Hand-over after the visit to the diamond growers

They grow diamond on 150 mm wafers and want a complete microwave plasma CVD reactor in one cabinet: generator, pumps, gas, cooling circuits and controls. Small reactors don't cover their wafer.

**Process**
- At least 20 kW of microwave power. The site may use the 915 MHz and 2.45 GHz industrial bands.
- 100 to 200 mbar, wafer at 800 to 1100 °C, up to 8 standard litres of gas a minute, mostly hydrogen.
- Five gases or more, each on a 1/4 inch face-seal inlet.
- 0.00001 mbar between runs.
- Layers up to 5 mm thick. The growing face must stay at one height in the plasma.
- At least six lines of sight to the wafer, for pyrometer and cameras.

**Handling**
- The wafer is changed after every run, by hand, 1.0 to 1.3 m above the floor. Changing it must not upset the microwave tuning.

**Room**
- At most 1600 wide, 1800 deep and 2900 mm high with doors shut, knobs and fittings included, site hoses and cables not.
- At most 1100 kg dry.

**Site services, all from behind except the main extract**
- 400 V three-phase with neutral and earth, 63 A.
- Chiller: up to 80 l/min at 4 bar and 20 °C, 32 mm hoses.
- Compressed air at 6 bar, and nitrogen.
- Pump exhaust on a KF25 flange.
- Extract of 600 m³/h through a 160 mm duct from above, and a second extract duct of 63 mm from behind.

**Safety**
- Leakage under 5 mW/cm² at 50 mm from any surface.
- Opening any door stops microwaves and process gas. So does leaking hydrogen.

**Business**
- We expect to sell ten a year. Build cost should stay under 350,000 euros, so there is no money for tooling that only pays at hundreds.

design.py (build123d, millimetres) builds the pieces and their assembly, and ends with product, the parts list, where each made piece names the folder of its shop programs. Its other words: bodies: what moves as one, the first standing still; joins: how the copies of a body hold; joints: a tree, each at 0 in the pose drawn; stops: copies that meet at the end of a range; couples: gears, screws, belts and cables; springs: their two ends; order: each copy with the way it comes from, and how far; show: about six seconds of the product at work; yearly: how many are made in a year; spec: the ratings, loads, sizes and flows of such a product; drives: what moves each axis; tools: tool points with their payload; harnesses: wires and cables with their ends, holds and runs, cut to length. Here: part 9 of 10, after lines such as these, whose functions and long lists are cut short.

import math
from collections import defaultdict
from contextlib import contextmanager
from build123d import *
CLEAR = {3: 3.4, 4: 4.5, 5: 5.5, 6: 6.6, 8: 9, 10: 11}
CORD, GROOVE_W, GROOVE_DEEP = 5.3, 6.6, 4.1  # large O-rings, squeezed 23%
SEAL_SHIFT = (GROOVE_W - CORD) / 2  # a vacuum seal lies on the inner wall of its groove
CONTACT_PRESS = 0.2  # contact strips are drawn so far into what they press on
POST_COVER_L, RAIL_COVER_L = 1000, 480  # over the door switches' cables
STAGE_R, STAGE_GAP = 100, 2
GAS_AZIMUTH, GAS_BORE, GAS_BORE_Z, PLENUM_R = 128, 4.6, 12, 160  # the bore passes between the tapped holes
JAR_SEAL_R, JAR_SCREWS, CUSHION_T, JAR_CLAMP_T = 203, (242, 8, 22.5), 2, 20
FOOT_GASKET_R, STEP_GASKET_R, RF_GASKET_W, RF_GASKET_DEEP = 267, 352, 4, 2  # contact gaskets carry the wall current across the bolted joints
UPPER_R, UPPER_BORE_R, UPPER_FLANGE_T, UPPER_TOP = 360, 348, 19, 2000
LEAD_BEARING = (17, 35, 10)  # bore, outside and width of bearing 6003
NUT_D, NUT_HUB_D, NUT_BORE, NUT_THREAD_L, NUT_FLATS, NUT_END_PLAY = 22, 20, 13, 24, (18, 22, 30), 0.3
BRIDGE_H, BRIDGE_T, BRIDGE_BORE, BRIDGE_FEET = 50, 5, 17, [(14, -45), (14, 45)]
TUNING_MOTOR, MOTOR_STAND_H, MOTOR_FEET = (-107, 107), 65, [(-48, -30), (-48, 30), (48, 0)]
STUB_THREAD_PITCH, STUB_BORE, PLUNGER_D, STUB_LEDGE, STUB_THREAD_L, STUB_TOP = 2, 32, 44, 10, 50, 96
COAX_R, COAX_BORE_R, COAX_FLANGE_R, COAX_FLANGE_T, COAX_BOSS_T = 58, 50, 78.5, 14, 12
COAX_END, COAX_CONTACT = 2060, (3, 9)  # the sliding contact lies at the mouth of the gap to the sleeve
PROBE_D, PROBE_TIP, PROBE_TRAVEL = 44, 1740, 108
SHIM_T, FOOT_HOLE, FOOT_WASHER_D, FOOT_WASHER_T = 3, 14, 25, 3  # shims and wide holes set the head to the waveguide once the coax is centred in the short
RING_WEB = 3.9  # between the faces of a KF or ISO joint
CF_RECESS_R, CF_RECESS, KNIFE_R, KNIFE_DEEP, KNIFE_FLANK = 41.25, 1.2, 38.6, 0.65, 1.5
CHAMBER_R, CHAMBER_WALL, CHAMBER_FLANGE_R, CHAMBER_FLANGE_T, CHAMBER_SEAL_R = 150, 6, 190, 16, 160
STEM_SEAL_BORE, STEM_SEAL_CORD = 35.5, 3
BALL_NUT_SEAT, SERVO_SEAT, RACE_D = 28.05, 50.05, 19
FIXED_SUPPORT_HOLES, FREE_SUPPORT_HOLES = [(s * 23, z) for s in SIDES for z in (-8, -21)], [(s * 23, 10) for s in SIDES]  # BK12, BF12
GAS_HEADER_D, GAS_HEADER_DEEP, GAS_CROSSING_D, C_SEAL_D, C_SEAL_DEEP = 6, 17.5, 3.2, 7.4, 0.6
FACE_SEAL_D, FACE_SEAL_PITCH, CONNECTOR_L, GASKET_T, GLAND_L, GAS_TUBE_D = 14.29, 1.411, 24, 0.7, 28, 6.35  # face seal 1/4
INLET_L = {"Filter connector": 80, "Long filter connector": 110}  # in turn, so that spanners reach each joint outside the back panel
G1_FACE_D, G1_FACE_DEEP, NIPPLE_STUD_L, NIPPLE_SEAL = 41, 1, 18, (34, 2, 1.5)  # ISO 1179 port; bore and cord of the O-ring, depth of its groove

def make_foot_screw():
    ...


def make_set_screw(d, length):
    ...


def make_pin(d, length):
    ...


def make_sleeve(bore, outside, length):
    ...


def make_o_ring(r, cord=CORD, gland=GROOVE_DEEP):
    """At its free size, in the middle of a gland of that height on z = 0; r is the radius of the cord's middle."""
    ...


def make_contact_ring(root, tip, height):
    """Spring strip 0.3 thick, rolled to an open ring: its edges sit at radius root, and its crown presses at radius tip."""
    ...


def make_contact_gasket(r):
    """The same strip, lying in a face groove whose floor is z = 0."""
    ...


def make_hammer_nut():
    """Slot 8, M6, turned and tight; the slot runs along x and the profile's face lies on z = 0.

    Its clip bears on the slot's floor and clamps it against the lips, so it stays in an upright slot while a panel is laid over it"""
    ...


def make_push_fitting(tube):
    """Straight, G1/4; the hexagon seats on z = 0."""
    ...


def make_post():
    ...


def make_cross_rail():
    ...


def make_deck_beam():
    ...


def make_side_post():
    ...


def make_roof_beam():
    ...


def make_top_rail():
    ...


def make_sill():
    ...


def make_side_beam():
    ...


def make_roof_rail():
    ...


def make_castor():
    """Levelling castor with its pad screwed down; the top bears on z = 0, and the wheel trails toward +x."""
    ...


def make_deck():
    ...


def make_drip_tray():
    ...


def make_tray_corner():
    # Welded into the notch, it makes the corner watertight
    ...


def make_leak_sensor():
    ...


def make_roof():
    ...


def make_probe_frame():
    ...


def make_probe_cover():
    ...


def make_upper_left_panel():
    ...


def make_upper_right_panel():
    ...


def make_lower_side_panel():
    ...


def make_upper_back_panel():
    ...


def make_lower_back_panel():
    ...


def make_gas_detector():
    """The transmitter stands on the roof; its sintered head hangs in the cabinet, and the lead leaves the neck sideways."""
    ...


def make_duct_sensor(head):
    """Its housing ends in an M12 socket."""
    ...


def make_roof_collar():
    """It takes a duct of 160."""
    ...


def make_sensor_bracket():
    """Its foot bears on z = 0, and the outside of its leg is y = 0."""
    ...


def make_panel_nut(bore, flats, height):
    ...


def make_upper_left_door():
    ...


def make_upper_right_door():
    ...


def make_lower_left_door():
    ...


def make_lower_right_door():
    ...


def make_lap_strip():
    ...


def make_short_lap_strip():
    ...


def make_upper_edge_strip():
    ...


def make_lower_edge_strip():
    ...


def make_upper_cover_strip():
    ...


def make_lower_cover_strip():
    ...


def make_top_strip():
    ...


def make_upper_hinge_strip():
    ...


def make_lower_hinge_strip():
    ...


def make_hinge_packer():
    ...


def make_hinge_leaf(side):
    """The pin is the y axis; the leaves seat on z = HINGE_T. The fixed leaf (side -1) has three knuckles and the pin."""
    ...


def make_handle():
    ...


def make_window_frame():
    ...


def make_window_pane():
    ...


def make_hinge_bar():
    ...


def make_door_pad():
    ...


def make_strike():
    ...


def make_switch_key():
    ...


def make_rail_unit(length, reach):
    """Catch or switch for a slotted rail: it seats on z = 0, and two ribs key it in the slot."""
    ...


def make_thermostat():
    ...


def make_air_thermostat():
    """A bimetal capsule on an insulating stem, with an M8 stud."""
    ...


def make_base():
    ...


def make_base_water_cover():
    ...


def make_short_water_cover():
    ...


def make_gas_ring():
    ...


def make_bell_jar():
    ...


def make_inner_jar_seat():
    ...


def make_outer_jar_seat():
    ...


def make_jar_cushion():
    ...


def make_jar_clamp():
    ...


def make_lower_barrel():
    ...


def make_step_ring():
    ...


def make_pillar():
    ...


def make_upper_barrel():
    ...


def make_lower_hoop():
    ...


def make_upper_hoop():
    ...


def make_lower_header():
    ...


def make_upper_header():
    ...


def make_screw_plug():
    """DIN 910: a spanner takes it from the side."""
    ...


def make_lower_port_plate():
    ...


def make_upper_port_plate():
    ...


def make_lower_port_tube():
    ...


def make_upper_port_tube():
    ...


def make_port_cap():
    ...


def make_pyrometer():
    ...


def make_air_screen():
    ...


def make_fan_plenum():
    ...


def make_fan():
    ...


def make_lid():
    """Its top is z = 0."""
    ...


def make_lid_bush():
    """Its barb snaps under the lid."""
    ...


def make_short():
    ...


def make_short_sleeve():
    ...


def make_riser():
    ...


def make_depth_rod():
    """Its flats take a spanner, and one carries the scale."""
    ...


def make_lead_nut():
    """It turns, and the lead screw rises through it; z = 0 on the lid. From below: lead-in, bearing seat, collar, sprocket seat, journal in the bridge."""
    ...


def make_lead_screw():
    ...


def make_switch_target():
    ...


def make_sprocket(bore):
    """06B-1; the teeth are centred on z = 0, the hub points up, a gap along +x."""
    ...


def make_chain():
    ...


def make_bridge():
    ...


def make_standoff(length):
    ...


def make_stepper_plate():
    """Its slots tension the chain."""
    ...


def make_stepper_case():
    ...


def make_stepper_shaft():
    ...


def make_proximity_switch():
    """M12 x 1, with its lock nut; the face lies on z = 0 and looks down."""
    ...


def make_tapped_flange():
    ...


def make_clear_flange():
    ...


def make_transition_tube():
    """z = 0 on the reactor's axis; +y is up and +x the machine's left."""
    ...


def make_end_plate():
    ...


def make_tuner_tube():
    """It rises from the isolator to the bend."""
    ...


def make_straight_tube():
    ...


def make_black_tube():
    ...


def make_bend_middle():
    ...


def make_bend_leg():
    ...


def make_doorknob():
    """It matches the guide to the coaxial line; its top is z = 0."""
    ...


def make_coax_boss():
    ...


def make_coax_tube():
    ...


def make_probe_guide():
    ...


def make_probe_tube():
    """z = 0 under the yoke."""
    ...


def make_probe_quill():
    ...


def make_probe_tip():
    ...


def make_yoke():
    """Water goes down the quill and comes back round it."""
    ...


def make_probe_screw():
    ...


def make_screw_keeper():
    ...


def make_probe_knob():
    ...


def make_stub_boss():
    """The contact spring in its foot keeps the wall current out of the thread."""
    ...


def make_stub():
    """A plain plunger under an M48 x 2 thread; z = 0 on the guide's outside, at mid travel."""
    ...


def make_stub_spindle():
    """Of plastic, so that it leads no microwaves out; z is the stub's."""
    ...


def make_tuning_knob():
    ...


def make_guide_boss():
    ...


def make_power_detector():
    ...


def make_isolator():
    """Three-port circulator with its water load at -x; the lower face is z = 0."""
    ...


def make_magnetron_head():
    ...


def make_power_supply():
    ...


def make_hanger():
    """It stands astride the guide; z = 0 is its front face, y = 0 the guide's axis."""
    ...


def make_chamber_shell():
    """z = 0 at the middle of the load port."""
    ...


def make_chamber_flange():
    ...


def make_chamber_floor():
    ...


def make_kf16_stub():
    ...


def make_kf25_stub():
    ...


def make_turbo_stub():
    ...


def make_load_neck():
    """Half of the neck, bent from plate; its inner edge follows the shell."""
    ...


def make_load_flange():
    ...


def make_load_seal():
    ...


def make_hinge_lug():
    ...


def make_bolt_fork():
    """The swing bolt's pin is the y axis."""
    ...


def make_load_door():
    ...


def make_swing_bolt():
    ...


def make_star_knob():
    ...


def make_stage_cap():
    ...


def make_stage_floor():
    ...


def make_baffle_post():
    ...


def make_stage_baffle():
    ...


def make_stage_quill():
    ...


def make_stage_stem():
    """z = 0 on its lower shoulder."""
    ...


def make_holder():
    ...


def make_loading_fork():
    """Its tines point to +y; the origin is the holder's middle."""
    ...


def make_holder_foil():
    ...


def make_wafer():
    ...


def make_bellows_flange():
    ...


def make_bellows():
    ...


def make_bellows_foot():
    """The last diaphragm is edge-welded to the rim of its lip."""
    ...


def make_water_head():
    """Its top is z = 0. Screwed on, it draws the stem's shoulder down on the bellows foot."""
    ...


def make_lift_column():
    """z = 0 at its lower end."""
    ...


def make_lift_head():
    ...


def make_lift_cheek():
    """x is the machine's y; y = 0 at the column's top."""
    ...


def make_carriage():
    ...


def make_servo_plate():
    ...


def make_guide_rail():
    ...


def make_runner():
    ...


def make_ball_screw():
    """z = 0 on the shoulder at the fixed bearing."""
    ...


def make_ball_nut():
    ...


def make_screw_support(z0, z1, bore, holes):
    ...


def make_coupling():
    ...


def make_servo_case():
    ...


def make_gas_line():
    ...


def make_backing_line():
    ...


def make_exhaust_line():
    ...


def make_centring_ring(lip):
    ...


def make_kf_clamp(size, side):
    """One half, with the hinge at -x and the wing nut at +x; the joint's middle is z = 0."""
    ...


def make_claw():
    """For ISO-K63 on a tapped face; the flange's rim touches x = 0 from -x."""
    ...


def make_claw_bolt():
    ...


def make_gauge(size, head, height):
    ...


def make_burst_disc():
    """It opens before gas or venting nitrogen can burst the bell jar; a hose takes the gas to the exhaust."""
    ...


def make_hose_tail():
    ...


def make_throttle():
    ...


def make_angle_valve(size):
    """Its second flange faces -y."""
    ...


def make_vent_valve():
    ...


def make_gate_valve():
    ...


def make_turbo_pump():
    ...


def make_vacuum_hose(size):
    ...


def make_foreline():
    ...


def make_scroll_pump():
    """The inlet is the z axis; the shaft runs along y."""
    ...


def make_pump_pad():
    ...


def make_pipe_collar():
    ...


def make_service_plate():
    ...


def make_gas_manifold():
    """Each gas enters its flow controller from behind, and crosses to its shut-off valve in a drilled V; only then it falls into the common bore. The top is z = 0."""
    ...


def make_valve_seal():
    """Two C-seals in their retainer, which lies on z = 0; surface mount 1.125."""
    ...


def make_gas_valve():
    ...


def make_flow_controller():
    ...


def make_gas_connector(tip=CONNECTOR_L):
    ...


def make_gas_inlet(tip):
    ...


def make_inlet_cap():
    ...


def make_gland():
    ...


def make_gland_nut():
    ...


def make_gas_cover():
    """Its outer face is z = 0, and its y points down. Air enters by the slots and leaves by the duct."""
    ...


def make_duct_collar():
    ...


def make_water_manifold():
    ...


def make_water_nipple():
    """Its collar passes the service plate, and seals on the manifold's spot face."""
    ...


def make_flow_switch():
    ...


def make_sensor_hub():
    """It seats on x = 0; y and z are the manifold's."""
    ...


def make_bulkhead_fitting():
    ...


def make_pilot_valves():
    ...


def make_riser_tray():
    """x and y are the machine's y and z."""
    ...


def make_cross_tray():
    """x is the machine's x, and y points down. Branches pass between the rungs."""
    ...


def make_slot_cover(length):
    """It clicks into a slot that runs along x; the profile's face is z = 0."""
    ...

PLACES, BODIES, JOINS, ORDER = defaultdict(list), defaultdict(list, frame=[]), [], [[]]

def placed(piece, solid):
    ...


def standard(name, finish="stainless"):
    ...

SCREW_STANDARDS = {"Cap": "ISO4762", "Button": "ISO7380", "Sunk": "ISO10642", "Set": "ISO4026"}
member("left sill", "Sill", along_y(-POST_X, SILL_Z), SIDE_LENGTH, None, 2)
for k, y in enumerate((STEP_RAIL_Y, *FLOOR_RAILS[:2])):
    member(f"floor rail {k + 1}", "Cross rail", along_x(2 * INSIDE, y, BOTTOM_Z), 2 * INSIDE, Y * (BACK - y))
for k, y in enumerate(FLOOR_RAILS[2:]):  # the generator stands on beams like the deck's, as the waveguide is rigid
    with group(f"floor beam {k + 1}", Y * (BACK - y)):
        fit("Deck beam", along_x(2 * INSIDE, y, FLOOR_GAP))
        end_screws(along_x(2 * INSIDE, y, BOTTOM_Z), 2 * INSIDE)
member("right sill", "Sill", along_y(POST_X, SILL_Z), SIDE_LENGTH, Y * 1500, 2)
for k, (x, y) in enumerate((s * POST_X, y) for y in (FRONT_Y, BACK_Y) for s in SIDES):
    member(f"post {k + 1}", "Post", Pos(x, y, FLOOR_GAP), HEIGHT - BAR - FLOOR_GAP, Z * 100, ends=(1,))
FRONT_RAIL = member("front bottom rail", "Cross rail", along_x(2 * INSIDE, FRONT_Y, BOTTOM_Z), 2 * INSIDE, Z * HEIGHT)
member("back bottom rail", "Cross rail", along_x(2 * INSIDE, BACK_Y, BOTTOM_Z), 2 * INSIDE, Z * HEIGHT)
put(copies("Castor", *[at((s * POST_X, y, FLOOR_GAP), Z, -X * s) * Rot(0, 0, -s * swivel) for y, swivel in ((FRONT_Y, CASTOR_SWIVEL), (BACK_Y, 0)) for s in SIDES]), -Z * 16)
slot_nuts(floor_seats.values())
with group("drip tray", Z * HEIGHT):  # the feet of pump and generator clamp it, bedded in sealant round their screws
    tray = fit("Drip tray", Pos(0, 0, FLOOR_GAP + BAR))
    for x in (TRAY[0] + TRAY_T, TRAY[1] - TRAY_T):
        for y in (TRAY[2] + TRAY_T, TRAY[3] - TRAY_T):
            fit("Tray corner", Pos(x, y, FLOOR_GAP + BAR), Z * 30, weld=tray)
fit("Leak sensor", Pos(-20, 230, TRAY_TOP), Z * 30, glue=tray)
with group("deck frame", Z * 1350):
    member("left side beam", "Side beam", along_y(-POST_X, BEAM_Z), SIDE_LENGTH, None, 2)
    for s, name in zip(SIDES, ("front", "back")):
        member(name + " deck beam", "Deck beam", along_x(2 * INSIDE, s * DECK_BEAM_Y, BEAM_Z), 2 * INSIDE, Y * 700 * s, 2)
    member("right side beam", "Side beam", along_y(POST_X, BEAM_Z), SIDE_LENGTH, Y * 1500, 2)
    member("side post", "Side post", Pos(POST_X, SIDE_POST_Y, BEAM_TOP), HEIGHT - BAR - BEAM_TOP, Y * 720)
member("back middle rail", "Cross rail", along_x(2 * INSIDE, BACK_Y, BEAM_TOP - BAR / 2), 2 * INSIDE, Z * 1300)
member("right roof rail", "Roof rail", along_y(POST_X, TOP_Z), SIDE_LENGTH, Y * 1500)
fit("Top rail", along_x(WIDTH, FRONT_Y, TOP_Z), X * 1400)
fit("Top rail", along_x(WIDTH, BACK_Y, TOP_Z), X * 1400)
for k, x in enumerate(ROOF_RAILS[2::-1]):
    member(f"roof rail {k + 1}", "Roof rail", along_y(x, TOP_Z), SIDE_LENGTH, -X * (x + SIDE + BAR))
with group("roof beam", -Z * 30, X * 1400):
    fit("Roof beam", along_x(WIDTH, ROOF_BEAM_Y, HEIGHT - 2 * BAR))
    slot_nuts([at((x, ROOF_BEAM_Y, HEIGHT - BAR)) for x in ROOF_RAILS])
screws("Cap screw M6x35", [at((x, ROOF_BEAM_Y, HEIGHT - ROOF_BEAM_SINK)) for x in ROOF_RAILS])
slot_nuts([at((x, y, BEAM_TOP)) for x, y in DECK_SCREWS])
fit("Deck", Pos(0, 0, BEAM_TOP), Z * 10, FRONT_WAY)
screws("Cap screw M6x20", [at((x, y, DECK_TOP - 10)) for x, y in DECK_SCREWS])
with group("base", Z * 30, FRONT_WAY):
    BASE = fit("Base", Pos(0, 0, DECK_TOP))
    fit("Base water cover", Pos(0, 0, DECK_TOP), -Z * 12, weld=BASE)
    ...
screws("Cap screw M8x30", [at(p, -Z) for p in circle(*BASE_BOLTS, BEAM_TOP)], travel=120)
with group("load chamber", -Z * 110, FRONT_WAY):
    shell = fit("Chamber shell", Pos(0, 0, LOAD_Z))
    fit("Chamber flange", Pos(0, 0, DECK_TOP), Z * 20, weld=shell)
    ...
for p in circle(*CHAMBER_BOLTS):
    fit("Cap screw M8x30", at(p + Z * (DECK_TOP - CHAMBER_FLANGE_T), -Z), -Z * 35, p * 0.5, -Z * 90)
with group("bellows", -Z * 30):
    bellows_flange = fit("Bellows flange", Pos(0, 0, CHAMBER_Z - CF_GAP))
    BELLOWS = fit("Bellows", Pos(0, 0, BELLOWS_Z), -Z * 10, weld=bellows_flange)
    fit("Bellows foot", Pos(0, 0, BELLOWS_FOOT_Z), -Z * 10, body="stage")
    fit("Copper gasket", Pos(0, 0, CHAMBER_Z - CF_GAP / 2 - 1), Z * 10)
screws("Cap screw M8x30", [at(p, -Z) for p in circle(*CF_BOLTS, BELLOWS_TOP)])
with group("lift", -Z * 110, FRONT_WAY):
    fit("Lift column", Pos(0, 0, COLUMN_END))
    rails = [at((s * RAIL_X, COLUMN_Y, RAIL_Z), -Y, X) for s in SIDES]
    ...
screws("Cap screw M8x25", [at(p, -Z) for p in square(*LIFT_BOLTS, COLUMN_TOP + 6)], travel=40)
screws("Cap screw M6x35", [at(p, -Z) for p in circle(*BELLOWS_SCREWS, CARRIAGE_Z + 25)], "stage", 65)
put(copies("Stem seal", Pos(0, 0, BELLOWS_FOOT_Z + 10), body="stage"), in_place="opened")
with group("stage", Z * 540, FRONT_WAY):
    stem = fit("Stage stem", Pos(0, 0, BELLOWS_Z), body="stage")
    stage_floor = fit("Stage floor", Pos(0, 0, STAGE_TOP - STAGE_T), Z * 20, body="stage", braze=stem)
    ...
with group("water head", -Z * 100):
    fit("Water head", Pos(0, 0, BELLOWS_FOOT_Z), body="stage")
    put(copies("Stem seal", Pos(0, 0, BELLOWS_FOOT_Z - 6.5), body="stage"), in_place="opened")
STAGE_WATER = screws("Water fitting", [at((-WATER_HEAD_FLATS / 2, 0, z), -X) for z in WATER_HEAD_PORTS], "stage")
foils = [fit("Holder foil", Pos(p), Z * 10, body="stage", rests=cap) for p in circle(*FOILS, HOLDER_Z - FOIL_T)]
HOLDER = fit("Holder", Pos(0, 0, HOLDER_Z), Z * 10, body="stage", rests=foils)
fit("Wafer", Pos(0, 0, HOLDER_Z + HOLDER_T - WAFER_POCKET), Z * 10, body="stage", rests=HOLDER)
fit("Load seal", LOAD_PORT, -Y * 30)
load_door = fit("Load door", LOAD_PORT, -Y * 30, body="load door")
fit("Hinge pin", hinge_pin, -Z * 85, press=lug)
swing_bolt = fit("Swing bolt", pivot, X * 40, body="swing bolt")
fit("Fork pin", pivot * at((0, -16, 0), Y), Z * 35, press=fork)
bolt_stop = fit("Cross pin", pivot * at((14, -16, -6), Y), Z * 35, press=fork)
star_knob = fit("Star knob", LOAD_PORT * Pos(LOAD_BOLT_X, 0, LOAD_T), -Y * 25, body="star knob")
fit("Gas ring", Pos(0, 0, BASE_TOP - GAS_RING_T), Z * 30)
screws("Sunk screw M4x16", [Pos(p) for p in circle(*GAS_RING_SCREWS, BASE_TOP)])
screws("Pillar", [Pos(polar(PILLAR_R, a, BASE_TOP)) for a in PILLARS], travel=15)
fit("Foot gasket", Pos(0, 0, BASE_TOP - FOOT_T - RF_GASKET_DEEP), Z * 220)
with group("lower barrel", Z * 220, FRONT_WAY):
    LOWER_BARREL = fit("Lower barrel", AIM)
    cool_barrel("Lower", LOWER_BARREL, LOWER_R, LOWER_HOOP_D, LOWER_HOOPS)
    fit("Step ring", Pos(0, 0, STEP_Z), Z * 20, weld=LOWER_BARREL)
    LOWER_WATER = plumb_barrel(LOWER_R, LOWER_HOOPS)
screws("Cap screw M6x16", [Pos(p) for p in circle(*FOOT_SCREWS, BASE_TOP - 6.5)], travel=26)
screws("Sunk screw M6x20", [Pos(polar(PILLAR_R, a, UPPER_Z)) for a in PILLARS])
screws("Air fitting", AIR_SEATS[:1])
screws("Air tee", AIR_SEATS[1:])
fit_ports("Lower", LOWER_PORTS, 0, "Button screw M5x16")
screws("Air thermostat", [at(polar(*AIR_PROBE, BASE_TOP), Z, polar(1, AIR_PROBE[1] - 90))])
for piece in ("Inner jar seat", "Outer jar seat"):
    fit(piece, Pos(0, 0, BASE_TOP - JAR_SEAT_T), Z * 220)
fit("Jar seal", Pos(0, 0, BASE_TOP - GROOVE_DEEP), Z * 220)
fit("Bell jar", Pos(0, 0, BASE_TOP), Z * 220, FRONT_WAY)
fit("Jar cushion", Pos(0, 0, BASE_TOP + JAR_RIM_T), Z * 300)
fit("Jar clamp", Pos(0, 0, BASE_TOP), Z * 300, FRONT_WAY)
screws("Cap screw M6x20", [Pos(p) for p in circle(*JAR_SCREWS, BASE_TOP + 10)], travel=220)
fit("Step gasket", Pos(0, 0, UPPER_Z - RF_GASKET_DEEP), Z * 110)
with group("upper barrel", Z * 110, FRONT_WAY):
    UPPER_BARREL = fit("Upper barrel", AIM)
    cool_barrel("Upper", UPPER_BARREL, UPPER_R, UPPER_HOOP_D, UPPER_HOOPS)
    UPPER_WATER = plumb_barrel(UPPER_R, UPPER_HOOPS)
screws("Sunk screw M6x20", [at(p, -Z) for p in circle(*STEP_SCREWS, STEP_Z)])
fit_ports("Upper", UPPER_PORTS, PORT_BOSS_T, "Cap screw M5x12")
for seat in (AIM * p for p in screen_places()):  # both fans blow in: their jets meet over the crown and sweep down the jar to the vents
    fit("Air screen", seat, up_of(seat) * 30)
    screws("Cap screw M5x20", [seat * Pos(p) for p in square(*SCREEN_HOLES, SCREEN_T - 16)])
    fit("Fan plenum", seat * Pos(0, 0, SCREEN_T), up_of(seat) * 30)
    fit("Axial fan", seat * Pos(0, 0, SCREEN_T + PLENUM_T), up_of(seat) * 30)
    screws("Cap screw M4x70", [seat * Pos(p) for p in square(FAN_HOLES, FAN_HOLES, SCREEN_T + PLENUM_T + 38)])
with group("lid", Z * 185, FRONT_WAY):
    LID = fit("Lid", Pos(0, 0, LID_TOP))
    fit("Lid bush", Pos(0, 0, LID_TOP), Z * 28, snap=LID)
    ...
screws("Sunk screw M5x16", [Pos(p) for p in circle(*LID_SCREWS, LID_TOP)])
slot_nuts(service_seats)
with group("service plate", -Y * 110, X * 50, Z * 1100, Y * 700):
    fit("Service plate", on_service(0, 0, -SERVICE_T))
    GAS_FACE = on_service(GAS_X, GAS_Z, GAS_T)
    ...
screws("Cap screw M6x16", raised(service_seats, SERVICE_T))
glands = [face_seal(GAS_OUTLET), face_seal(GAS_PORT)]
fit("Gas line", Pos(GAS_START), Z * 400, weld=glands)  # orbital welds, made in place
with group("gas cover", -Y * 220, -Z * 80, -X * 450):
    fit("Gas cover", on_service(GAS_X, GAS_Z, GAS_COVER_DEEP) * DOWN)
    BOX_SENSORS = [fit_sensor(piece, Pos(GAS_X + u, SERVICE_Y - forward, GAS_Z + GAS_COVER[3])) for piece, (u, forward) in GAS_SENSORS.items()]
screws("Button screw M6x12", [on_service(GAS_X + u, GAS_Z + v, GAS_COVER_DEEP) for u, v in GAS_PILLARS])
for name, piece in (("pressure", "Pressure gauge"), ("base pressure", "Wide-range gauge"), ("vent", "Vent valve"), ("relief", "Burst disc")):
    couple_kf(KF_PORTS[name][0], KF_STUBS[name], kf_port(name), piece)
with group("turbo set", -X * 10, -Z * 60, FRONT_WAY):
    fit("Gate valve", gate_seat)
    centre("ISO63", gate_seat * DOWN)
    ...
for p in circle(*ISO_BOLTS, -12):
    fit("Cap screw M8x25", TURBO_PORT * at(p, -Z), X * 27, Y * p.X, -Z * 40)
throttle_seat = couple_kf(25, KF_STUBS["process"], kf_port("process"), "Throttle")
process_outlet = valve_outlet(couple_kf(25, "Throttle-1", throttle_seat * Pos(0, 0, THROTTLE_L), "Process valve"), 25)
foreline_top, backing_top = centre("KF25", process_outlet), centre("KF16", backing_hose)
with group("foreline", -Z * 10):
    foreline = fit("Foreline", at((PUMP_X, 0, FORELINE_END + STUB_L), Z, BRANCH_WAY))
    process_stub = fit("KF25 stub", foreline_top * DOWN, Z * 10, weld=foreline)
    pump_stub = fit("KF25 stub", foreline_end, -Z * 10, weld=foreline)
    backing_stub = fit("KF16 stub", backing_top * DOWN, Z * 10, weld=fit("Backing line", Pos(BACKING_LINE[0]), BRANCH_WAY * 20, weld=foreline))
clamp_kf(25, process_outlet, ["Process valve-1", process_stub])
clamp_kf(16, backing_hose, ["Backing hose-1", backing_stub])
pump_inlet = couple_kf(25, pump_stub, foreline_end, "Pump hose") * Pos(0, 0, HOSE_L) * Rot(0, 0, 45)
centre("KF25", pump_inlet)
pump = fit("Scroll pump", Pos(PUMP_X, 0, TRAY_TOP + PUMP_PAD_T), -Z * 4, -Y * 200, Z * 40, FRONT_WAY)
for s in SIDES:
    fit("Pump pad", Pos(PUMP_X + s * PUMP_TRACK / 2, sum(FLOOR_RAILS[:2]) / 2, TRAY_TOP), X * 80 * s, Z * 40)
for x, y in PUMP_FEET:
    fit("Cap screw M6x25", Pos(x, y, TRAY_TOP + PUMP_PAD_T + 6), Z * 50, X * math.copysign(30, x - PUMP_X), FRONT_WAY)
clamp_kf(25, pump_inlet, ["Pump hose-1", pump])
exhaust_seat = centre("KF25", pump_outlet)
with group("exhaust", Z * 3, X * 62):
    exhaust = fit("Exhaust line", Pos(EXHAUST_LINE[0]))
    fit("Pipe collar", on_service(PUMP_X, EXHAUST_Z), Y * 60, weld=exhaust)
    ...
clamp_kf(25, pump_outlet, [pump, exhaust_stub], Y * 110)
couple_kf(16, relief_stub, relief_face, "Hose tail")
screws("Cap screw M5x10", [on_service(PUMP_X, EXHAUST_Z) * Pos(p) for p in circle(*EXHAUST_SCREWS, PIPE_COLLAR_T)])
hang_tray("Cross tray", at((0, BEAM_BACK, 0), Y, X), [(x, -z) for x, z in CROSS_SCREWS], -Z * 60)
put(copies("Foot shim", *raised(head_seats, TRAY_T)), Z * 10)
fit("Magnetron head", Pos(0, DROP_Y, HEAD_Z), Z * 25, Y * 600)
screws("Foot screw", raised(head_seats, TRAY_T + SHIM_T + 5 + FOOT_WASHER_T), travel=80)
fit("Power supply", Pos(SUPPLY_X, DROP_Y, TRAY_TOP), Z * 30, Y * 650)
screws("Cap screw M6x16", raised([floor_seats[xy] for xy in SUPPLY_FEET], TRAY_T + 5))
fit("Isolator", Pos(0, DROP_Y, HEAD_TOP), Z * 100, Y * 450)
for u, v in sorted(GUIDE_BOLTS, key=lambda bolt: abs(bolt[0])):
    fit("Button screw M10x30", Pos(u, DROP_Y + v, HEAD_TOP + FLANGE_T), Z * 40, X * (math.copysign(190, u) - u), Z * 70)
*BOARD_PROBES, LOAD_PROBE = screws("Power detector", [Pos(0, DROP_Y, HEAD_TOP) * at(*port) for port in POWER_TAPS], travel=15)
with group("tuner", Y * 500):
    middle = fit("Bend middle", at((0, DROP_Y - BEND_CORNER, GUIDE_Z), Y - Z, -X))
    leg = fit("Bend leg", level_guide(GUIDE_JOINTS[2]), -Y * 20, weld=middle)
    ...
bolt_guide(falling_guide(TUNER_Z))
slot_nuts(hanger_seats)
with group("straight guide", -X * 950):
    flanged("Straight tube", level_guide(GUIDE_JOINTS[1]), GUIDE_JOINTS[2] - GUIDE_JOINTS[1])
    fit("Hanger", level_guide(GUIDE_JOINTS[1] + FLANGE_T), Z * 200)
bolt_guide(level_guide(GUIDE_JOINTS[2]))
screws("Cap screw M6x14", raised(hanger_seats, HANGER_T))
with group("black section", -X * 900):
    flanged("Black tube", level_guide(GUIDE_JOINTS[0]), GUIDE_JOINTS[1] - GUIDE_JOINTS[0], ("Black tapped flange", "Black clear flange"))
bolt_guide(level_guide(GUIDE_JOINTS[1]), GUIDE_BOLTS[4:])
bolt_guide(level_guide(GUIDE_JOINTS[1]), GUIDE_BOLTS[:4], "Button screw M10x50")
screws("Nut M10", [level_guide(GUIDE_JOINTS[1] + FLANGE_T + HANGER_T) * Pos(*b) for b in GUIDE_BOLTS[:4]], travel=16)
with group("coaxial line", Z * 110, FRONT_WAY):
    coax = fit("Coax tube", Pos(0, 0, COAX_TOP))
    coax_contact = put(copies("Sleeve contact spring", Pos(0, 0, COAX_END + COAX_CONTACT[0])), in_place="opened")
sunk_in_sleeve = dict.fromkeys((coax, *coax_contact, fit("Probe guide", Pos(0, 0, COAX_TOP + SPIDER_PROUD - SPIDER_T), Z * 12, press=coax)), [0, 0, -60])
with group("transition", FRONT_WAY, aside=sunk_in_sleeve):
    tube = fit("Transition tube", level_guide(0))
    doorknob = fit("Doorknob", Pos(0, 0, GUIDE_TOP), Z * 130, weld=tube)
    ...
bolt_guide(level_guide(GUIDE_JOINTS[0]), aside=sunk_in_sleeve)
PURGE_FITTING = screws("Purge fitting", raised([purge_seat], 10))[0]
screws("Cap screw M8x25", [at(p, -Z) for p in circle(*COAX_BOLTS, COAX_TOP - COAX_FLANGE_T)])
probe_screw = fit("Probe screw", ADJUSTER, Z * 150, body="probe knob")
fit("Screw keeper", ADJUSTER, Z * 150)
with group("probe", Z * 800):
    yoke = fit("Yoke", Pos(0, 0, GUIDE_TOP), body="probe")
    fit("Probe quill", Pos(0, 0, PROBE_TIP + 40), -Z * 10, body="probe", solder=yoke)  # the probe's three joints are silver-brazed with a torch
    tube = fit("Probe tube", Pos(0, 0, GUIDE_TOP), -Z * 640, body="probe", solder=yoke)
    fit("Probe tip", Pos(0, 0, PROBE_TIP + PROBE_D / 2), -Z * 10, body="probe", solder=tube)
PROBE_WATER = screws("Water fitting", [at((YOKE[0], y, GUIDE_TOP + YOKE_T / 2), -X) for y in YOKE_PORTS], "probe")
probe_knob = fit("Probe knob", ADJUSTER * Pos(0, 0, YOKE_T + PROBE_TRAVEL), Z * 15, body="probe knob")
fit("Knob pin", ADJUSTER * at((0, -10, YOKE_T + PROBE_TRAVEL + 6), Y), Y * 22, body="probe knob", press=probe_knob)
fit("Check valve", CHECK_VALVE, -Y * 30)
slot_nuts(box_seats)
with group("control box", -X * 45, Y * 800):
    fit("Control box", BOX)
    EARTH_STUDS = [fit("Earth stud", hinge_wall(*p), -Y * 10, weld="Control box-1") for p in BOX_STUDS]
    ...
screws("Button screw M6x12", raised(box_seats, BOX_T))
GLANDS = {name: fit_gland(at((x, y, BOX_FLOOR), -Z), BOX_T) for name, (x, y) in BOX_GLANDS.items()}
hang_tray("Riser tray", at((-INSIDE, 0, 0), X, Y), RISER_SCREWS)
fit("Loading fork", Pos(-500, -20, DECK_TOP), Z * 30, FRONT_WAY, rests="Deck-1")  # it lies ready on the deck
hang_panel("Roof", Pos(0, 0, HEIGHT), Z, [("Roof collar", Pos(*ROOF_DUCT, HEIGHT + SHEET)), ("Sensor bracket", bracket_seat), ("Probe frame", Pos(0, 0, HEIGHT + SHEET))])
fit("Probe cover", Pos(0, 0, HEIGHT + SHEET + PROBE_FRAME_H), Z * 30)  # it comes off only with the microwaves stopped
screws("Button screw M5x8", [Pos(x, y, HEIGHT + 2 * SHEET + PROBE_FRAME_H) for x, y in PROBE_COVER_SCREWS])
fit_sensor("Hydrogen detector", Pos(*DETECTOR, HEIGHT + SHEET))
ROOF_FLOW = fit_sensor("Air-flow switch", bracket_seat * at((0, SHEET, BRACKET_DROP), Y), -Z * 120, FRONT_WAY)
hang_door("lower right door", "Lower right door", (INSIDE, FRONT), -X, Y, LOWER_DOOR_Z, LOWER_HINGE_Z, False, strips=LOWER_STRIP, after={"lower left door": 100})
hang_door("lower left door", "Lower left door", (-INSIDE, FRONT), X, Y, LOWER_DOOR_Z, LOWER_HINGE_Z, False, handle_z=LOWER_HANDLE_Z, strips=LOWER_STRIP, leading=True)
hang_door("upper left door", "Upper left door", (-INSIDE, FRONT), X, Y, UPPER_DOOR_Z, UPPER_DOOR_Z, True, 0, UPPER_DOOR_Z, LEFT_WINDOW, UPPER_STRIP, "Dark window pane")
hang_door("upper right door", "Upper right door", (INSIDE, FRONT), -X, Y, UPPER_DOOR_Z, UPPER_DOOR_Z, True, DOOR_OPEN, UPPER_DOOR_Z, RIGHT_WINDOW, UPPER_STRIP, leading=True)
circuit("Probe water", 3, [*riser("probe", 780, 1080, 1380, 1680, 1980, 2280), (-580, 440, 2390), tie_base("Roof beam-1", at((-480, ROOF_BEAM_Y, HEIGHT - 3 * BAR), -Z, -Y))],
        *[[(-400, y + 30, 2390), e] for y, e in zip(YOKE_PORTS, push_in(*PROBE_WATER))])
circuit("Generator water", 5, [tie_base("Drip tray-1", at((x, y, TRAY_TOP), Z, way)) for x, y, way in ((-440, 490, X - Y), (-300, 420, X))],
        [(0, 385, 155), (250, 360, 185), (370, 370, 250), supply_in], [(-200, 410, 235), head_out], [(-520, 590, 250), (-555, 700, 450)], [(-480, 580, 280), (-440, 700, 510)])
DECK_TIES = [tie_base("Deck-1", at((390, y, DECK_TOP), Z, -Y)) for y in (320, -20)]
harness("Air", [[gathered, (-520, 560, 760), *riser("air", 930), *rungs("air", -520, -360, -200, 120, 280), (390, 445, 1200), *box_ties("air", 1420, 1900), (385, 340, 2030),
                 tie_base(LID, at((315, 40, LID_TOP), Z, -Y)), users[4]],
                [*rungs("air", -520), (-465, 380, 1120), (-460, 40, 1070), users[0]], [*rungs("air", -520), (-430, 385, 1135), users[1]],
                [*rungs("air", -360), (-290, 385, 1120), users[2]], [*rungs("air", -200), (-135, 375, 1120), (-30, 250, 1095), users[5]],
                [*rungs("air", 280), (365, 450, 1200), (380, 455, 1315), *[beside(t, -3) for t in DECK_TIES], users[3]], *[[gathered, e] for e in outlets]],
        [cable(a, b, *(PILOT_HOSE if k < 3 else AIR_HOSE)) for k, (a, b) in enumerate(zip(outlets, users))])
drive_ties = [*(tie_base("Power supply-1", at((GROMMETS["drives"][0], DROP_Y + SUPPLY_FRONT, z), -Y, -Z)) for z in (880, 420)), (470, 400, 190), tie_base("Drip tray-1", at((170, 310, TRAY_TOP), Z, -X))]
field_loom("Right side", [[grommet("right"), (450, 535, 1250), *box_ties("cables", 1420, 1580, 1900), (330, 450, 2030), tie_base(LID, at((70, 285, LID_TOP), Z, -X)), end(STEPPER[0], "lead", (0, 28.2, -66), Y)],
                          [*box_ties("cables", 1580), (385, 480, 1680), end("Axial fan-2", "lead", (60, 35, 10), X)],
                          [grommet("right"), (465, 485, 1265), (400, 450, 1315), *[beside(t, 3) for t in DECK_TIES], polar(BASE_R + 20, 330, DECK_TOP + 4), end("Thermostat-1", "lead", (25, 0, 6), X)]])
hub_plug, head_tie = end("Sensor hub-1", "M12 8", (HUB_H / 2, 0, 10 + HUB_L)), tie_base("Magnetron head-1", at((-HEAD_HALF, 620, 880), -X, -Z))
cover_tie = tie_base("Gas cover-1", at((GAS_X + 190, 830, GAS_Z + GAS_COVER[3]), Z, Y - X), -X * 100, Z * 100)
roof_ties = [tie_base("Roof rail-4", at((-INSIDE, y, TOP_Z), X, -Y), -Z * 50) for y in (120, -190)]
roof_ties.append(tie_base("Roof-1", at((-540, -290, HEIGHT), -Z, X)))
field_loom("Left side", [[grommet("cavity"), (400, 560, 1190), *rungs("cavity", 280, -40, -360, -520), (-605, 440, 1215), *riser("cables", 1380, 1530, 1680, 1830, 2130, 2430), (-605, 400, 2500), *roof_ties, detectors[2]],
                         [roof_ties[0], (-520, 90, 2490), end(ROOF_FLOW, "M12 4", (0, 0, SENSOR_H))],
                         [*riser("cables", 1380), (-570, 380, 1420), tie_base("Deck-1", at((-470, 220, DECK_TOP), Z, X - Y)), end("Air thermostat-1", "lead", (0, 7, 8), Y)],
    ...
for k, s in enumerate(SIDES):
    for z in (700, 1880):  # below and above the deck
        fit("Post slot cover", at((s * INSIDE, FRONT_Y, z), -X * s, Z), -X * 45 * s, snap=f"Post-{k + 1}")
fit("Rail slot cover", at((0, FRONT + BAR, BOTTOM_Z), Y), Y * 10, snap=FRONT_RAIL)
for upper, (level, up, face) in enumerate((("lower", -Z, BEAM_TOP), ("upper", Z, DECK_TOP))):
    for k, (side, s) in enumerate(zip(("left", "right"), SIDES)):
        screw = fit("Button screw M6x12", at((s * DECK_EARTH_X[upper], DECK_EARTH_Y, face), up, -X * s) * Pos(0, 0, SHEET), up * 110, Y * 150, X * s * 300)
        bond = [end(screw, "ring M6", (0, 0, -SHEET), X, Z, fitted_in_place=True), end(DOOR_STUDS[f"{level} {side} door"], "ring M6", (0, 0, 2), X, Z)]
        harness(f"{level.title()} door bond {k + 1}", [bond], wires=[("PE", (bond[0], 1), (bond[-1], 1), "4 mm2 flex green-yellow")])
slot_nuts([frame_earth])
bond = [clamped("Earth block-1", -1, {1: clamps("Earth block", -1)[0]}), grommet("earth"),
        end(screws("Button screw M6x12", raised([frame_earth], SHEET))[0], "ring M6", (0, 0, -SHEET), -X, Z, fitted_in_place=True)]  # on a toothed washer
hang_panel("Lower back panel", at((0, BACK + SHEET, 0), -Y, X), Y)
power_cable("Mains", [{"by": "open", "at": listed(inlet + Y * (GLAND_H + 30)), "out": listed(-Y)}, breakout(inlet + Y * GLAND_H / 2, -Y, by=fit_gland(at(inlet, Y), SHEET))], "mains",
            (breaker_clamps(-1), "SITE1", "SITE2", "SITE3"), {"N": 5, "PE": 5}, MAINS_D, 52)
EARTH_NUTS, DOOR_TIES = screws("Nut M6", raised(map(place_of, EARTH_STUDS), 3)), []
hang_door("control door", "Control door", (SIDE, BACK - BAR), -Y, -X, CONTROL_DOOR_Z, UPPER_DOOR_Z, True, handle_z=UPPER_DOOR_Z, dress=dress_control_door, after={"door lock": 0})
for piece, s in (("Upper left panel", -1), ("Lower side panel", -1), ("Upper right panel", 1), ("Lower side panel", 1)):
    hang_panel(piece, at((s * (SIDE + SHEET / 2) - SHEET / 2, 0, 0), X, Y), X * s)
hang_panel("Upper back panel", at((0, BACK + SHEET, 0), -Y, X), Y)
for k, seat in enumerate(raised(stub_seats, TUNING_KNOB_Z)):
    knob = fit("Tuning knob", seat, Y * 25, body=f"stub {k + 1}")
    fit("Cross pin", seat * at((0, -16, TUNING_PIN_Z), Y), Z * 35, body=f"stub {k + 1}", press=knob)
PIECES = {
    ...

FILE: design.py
    **{name: standard(f"{SCREW_STANDARDS[name.split()[0]]} {name.split()[-1]}") for name in PLACES if "screw M" in name},
}

if __name__ == "__main__":
    assembly = Compound(children=[
        *placed("Post", make_post()),  # Post
        *placed("Top rail", make_top_rail()),  # Top rail
        *placed("Cross rail", make_cross_rail()),  # Cross rail
        *placed("Sill", make_sill()),  # Sill
        *placed("Side beam", make_side_beam()),  # Side beam
        *placed("Deck beam", make_deck_beam()),  # Deck beam
        *placed("Side post", make_side_post()),  # Side post
        *placed("Roof rail", make_roof_rail()),  # Roof rail
        *placed("Roof beam", make_roof_beam()),  # Roof beam
        *placed("Deck", make_deck()),  # Deck
        *placed("Drip tray", make_drip_tray()),  # Drip tray
        *placed("Tray corner", make_tray_corner()),  # Tray corner
        *placed("Leak sensor", make_leak_sensor()),  # Leak sensor
        *placed("Roof", make_roof()),  # Roof
        *placed("Probe frame", make_probe_frame()),  # Probe frame
        *placed("Probe cover", make_probe_cover()),  # Probe cover
        *placed("Upper left panel", make_upper_left_panel()),  # Upper left panel
        *placed("Upper right panel", make_upper_right_panel()),  # Upper right panel
        *placed("Lower side panel", make_lower_side_panel()),  # Lower side panel
        *placed("Upper back panel", make_upper_back_panel()),  # Upper back panel
        *placed("Lower back panel", make_lower_back_panel()),  # Lower back panel
        *placed("Upper left door", make_upper_left_door()),  # Upper left door
        *placed("Upper right door", make_upper_right_door()),  # Upper right door
        *placed("Lower left door", make_lower_left_door()),  # Lower left door
        *placed("Lower right door", make_lower_right_door()),  # Lower right door
        *placed("Lap strip", make_lap_strip()),  # Lap strip
        *placed("Short lap strip", make_short_lap_strip()),  # Short lap strip
        *placed("Upper edge strip", make_upper_edge_strip()),  # Upper edge strip
        *placed("Lower edge strip", make_lower_edge_strip()),  # Lower edge strip
        *placed("Upper cover strip", make_upper_cover_strip()),  # Upper cover strip
        *placed("Lower cover strip", make_lower_cover_strip()),  # Lower cover strip
        *placed("Top strip", make_top_strip()),  # Top strip
        *placed("Upper hinge strip", make_upper_hinge_strip()),  # Upper hinge strip
        *placed("Lower hinge strip", make_lower_hinge_strip()),  # Lower hinge strip
        *placed("Hinge packer", make_hinge_packer()),  # Hinge packer
        *placed("Window frame", make_window_frame()),  # Window frame
        *placed("Door pad", make_door_pad()),  # Door pad
        *placed("Hinge bar", make_hinge_bar()),  # Hinge bar
        *placed("Castor", make_castor()),  # Castor
        *placed("Hammer nut", make_hammer_nut()),  # Hammer nut
        *placed("Hinge fixed leaf", make_hinge_leaf(-1)),  # Hinge fixed leaf
        *placed("Hinge door leaf", make_hinge_leaf(1)),  # Hinge door leaf
        *placed("Handle", make_handle()),  # Handle
        *placed("Window pane", make_window_pane()),  # Window pane
        *placed("Dark window pane", make_window_pane()),  # Dark window pane
        *placed("Strike", make_strike()),  # Strike
        *placed("Switch key", make_switch_key()),  # Switch key
        *placed("Door catch", make_rail_unit(46, 8)),  # Door catch
        *placed("Door switch", make_rail_unit(60, 6.5)),  # Door switch
        *placed("Post slot cover", make_slot_cover(POST_COVER_L)),  # Post slot cover
        *placed("Rail slot cover", make_slot_cover(RAIL_COVER_L)),  # Rail slot cover
        *placed("Hydrogen detector", make_gas_detector()),  # Hydrogen detector
        *placed("Gas box detector", make_duct_sensor(18)),  # Gas box detector
        *placed("Air-flow switch", make_duct_sensor(8)),  # Air-flow switch
        *placed("Sensor bracket", make_sensor_bracket()),  # Sensor bracket
        *placed("Roof collar", make_roof_collar()),  # Roof collar
        *placed("Detector nut", make_panel_nut(20, 26, 5)),  # Detector nut
        *placed("Base", make_base()),  # Base
        *placed("Base water cover", make_base_water_cover()),  # Base water cover
        *placed("Gas ring", make_gas_ring()),  # Gas ring
        *placed("Bell jar", make_bell_jar()),  # Bell jar
        *placed("Jar cushion", make_jar_cushion()),  # Jar cushion
        *placed("Inner jar seat", make_inner_jar_seat()),  # Inner jar seat
        *placed("Outer jar seat", make_outer_jar_seat()),  # Outer jar seat
        *placed("Jar clamp", make_jar_clamp()),  # Jar clamp
        *placed("Pillar", make_pillar()),  # Pillar
        *placed("Lower barrel", make_lower_barrel()),  # Lower barrel
        *placed("Lower hoop", make_lower_hoop()),  # Lower hoop
        *placed("Lower header", make_lower_header()),  # Lower header
        *placed("Step ring", make_step_ring()),  # Step ring
        *placed("Upper barrel", make_upper_barrel()),  # Upper barrel
        *placed("Upper hoop", make_upper_hoop()),  # Upper hoop
        *placed("Upper header", make_upper_header()),  # Upper header
        *placed("Lower port plate", make_lower_port_plate()),  # Lower port plate
        *placed("Lower port tube", make_lower_port_tube()),  # Lower port tube
        *placed("Upper port plate", make_upper_port_plate()),  # Upper port plate
        *placed("Upper port tube", make_upper_port_tube()),  # Upper port tube
        *placed("Port cap", make_port_cap()),  # Port cap
        *placed("Air screen", make_air_screen()),  # Air screen
        *placed("Fan plenum", make_fan_plenum()),  # Fan plenum
        *placed("Foot gasket", make_contact_gasket(FOOT_GASKET_R)),  # Foot gasket
        *placed("Step gasket", make_contact_gasket(STEP_GASKET_R)),  # Step gasket
        *placed("Air thermostat", make_air_thermostat()),  # Air thermostat
        *placed("Jar seal", make_o_ring(JAR_SEAL_R - SEAL_SHIFT)),  # Jar seal
        *placed("Stage contact spring", make_contact_ring(STAGE_R + 5, STAGE_R - CONTACT_PRESS, 5)),  # Stage contact spring
        *placed("Thermostat", make_thermostat()),  # Thermostat
        *placed("Pyrometer", make_pyrometer()),  # Pyrometer
        *placed("Axial fan", make_fan()),  # Axial fan
        *placed("Screw plug", make_screw_plug()),  # Screw plug
        *placed("Lid", make_lid()),  # Lid
        *placed("Lid bush", make_lid_bush()),  # Lid bush
        *placed("Short", make_short()),  # Short
        *placed("Short water cover", make_short_water_cover()),  # Short water cover
        *placed("Short sleeve", make_short_sleeve()),  # Short sleeve
        *placed("Riser", make_riser()),  # Riser
        *placed("Lead screw", make_lead_screw()),  # Lead screw
        *placed("Lead nut", make_lead_nut()),  # Lead nut
        *placed("Switch target", make_switch_target()),  # Switch target
        *placed("Depth rod", make_depth_rod()),  # Depth rod
        *placed("Bridge", make_bridge()),  # Bridge
        *placed("Stepper plate", make_stepper_plate()),  # Stepper plate
        *placed("Finger strip", make_contact_ring(UPPER_BORE_R - 4, UPPER_BORE_R + 2 * CONTACT_PRESS, 10)),  # Finger strip
        *placed("Sleeve contact spring", make_contact_ring(COAX_R - 3, COAX_R + 0.5 + 2 * CONTACT_PRESS, COAX_CONTACT[1] - COAX_CONTACT[0])),  # Sleeve contact spring
        *placed("Lead bearing outer", make_sleeve(23.4, *LEAD_BEARING[1:])),  # Lead bearing outer
        *placed("Lead bearing inner", make_sleeve(LEAD_BEARING[0], 22.8, LEAD_BEARING[2])),  # Lead bearing inner
        *placed("Sprocket", make_sprocket(NUT_HUB_D)),  # Sprocket
        *placed("Motor sprocket", make_sprocket(8)),  # Motor sprocket
        *placed("Chain", make_chain()),  # Chain
        *placed("Stepper case", make_stepper_case()),  # Stepper case
        *placed("Stepper shaft", make_stepper_shaft()),  # Stepper shaft
        *placed("Bridge standoff", make_standoff(BRIDGE_H)),  # Bridge standoff
        *placed("Motor standoff", make_standoff(MOTOR_STAND_H)),  # Motor standoff
        *placed("Proximity switch", make_proximity_switch()),  # Proximity switch
        *placed("Tuner tube", make_tuner_tube()),  # Tuner tube
        *placed("Bend middle", make_bend_middle()),  # Bend middle
        *placed("Bend leg", make_bend_leg()),  # Bend leg
        *placed("Straight tube", make_straight_tube()),  # Straight tube
        *placed("Black tube", make_black_tube()),  # Black tube
        *placed("Transition tube", make_transition_tube()),  # Transition tube
        *placed("Tapped flange", make_tapped_flange()),  # Tapped flange
        *placed("Clear flange", make_clear_flange()),  # Clear flange
        *placed("Black tapped flange", make_tapped_flange()),  # Black tapped flange
        *placed("Black clear flange", make_clear_flange()),  # Black clear flange
        *placed("Stub boss", make_stub_boss()),  # Stub boss
        *placed("Stub", make_stub()),  # Stub
        *placed("Stub spindle", make_stub_spindle()),  # Stub spindle
        *placed("Stub contact spring", make_contact_ring(PLUNGER_D / 2 + 3, PLUNGER_D / 2 - 2 * CONTACT_PRESS, 4)),  # Stub contact spring
        *placed("Tuning knob", make_tuning_knob()),  # Tuning knob
        *placed("Hanger", make_hanger()),  # Hanger
        *placed("Guide boss", make_guide_boss()),  # Guide boss
        *placed("End plate", make_end_plate()),  # End plate
        *placed("Coax boss", make_coax_boss()),  # Coax boss
        *placed("Coax tube", make_coax_tube()),  # Coax tube
        *placed("Probe guide", make_probe_guide()),  # Probe guide
        *placed("Doorknob", make_doorknob()),  # Doorknob
        *placed("Screw keeper", make_screw_keeper()),  # Screw keeper
        *placed("Probe screw", make_probe_screw()),  # Probe screw
        *placed("Probe knob", make_probe_knob()),  # Probe knob
        *placed("Yoke", make_yoke()),  # Yoke
        *placed("Probe quill", make_probe_quill()),  # Probe quill
        *placed("Probe tube", make_probe_tube()),  # Probe tube
        *placed("Probe tip", make_probe_tip()),  # Probe tip
        *placed("Probe contact spring", make_contact_ring(PROBE_D / 2 + 3, PROBE_D / 2 - CONTACT_PRESS, 4)),  # Probe contact spring
        *placed("Drag screw", make_set_screw(6, 12)),  # Drag screw
        *placed("Power detector", make_power_detector()),  # Power detector
        *placed("Isolator", make_isolator()),  # Isolator
        *placed("Magnetron head", make_magnetron_head()),  # Magnetron head
        *placed("Foot shim", make_sleeve(CLEAR[6], FOOT_WASHER_D, SHIM_T)),  # Foot shim
        *placed("Foot screw", make_foot_screw()),  # Foot screw
        *placed("Power supply", make_power_supply()),  # Power supply
        *placed("Chamber shell", make_chamber_shell()),  # Chamber shell
        *placed("Chamber flange", make_chamber_flange()),  # Chamber flange
        *placed("Chamber floor", make_chamber_floor()),  # Chamber floor
        *placed("Turbo stub", make_turbo_stub()),  # Turbo stub

        *placed("KF16 stub", make_kf16_stub()),  # KF16 stub
        *placed("KF25 stub", make_kf25_stub()),  # KF25 stub
        *placed("Load neck", make_load_neck()),  # Load neck
        *placed("Load flange", make_load_flange()),  # Load flange
        *placed("Hinge lug", make_hinge_lug()),  # Hinge lug
        *placed("Bolt fork", make_bolt_fork()),  # Bolt fork
        *placed("Load door", make_load_door()),  # Load door
        *placed("Bellows flange", make_bellows_flange()),  # Bellows flange
        *placed("Bellows", make_bellows()),  # Bellows
        *placed("Bellows foot", make_bellows_foot()),  # Bellows foot
        *placed("Stage stem", make_stage_stem()),  # Stage stem
        *placed("Stage floor", make_stage_floor()),  # Stage floor
        *placed("Baffle post", make_baffle_post()),  # Baffle post
        *placed("Stage baffle", make_stage_baffle()),  # Stage baffle
        *placed("Stage quill", make_stage_quill()),  # Stage quill
        *placed("Stage cap", make_stage_cap()),  # Stage cap
        *placed("Water head", make_water_head()),  # Water head
        *placed("Holder", make_holder()),  # Holder
        *placed("Lift column", make_lift_column()),  # Lift column
        *placed("Lift head", make_lift_head()),  # Lift head
        *placed("Lift cheek", make_lift_cheek()),  # Lift cheek
        *placed("Carriage", make_carriage()),  # Carriage
        *placed("Servo plate", make_servo_plate()),  # Servo plate
        *placed("Chamber seal", make_o_ring(CHAMBER_SEAL_R - SEAL_SHIFT)),  # Chamber seal
        *placed("Load seal", make_load_seal()),  # Load seal
        *placed("Stem seal", make_o_ring((STEM_SEAL_BORE + STEM_SEAL_CORD) / 2, STEM_SEAL_CORD, STEM_SEAL_CORD)),  # Stem seal
        *placed("Copper gasket", make_sleeve(63.7, 2 * CF_RECESS_R - 0.15, 2)),  # Copper gasket
        *placed("Swing bolt", make_swing_bolt()),  # Swing bolt
        *placed("Star knob", make_star_knob()),  # Star knob
        *placed("Holder foil", make_holder_foil()),  # Holder foil
        *placed("Loading fork", make_loading_fork()),  # Loading fork
        *placed("Wafer", make_wafer()),  # Wafer
        *placed("Guide rail", make_guide_rail()),  # Guide rail
        *placed("Runner", make_runner()),  # Runner
        *placed("Ball screw", make_ball_screw()),  # Ball screw
        *placed("Ball nut", make_ball_nut()),  # Ball nut
        *placed("Fixed support", make_screw_support(-27, -2, RACE_D + 0.1, FIXED_SUPPORT_HOLES)),  # Fixed support
        *placed("Fixed support race", make_sleeve(12, RACE_D, 34)),  # Fixed support race
        *placed("Free support", make_screw_support(0, 20, RACE_D + 0.1, FREE_SUPPORT_HOLES)),  # Free support
        *placed("Free support race", make_sleeve(10, RACE_D, 8)),  # Free support race
        *placed("Spindle nut", make_panel_nut(12, 19, 10)),  # Spindle nut
        *placed("Coupling", make_coupling()),  # Coupling
        *placed("Servo case", make_servo_case()),  # Servo case
        *placed("Servo shaft", make_pin(14, 130)),  # Servo shaft
        *placed("Foreline", make_foreline()),  # Foreline
        *placed("Backing line", make_backing_line()),  # Backing line
        *placed("Exhaust line", make_exhaust_line()),  # Exhaust line
        *placed("Pipe collar", make_pipe_collar()),  # Pipe collar
        *placed("KF16 centring ring", make_centring_ring(17)),  # KF16 centring ring
        *placed("KF25 centring ring", make_centring_ring(26)),  # KF25 centring ring
        *placed("ISO63 centring ring", make_centring_ring(69.7)),  # ISO63 centring ring
        *placed("KF16 seal", make_o_ring((18 + 5) / 2, 5, RING_WEB)),  # KF16 seal
        *placed("KF25 seal", make_o_ring((28 + 5) / 2, 5, RING_WEB)),  # KF25 seal
        *placed("ISO63 seal", make_o_ring((71.7 + CORD) / 2, CORD, RING_WEB)),  # ISO63 seal
        *placed("KF16 clamp back", make_kf_clamp(16, 1)),  # KF16 clamp back
        *placed("KF16 clamp front", make_kf_clamp(16, -1)),  # KF16 clamp front
        *placed("KF25 clamp back", make_kf_clamp(25, 1)),  # KF25 clamp back
        *placed("KF25 clamp front", make_kf_clamp(25, -1)),  # KF25 clamp front
        *placed("Claw", make_claw()),  # Claw
        *placed("Claw bolt", make_claw_bolt()),  # Claw bolt
        *placed("Pressure gauge", make_gauge(16, 55, 115)),  # Pressure gauge
        *placed("Wide-range gauge", make_gauge(25, 63, 106)),  # Wide-range gauge
        *placed("Vent valve", make_vent_valve()),  # Vent valve
        *placed("Burst disc", make_burst_disc()),  # Burst disc
        *placed("Hose tail", make_hose_tail()),  # Hose tail
        *placed("Throttle", make_throttle()),  # Throttle
        *placed("Process valve", make_angle_valve(25)),  # Process valve
        *placed("Backing valve", make_angle_valve(16)),  # Backing valve
        *placed("Gate valve", make_gate_valve()),  # Gate valve
        *placed("Turbo pump", make_turbo_pump()),  # Turbo pump
        *placed("Scroll pump", make_scroll_pump()),  # Scroll pump
        *placed("Backing hose", make_vacuum_hose(16)),  # Backing hose
        *placed("Pump hose", make_vacuum_hose(25)),  # Pump hose
        *placed("Pump pad", make_pump_pad()),  # Pump pad
        *placed("Service plate", make_service_plate()),  # Service plate
        *placed("Gas manifold", make_gas_manifold()),  # Gas manifold
        *placed("Gas line", make_gas_line()),  # Gas line
        *placed("Gas cover", make_gas_cover()),  # Gas cover
        *placed("Water manifold", make_water_manifold()),  # Water manifold
        *placed("Riser tray", make_riser_tray()),  # Riser tray
        *placed("Cross tray", make_cross_tray()),  # Cross tray
        *placed("Gas connector", make_gas_connector()),  # Gas connector
        *placed("Filter connector", make_gas_inlet(INLET_L["Filter connector"])),  # Filter connector
        *placed("Long filter connector", make_gas_inlet(INLET_L["Long filter connector"])),  # Long filter connector
        *placed("Inlet cap", make_inlet_cap()),  # Inlet cap
        *placed("Face seal gasket", make_sleeve(5.6, 11.9, GASKET_T)),  # Face seal gasket
        *placed("Gland", make_gland()),  # Gland
        *placed("Gland nut", make_gland_nut()),  # Gland nut
        *placed("C-seal", make_sleeve(GAS_BORE, C_SEAL_D - 0.2, 2 * C_SEAL_DEEP)),  # C-seal
        *placed("Valve seal", make_valve_seal()),  # Valve seal
        *placed("Gas valve", make_gas_valve()),  # Gas valve
        *placed("Flow controller", make_flow_controller()),  # Flow controller
        *placed("Duct collar", make_duct_collar()),  # Duct collar
        *placed("Water nipple", make_water_nipple()),  # Water nipple
        *placed("Nipple seal", make_o_ring((NIPPLE_SEAL[0] + NIPPLE_SEAL[1]) / 2, *NIPPLE_SEAL[1:])),  # Nipple seal
        *placed("Water fitting", make_push_fitting(12)),  # Water fitting
        *placed("Flow switch", make_flow_switch()),  # Flow switch
        *placed("Sensor hub", make_sensor_hub()),  # Sensor hub
        *placed("Pilot valves", make_pilot_valves()),  # Pilot valves
        *placed("Bulkhead fitting", make_bulkhead_fitting()),  # Bulkhead fitting
        *placed("Purge fitting", make_push_fitting(10)),  # Purge fitting
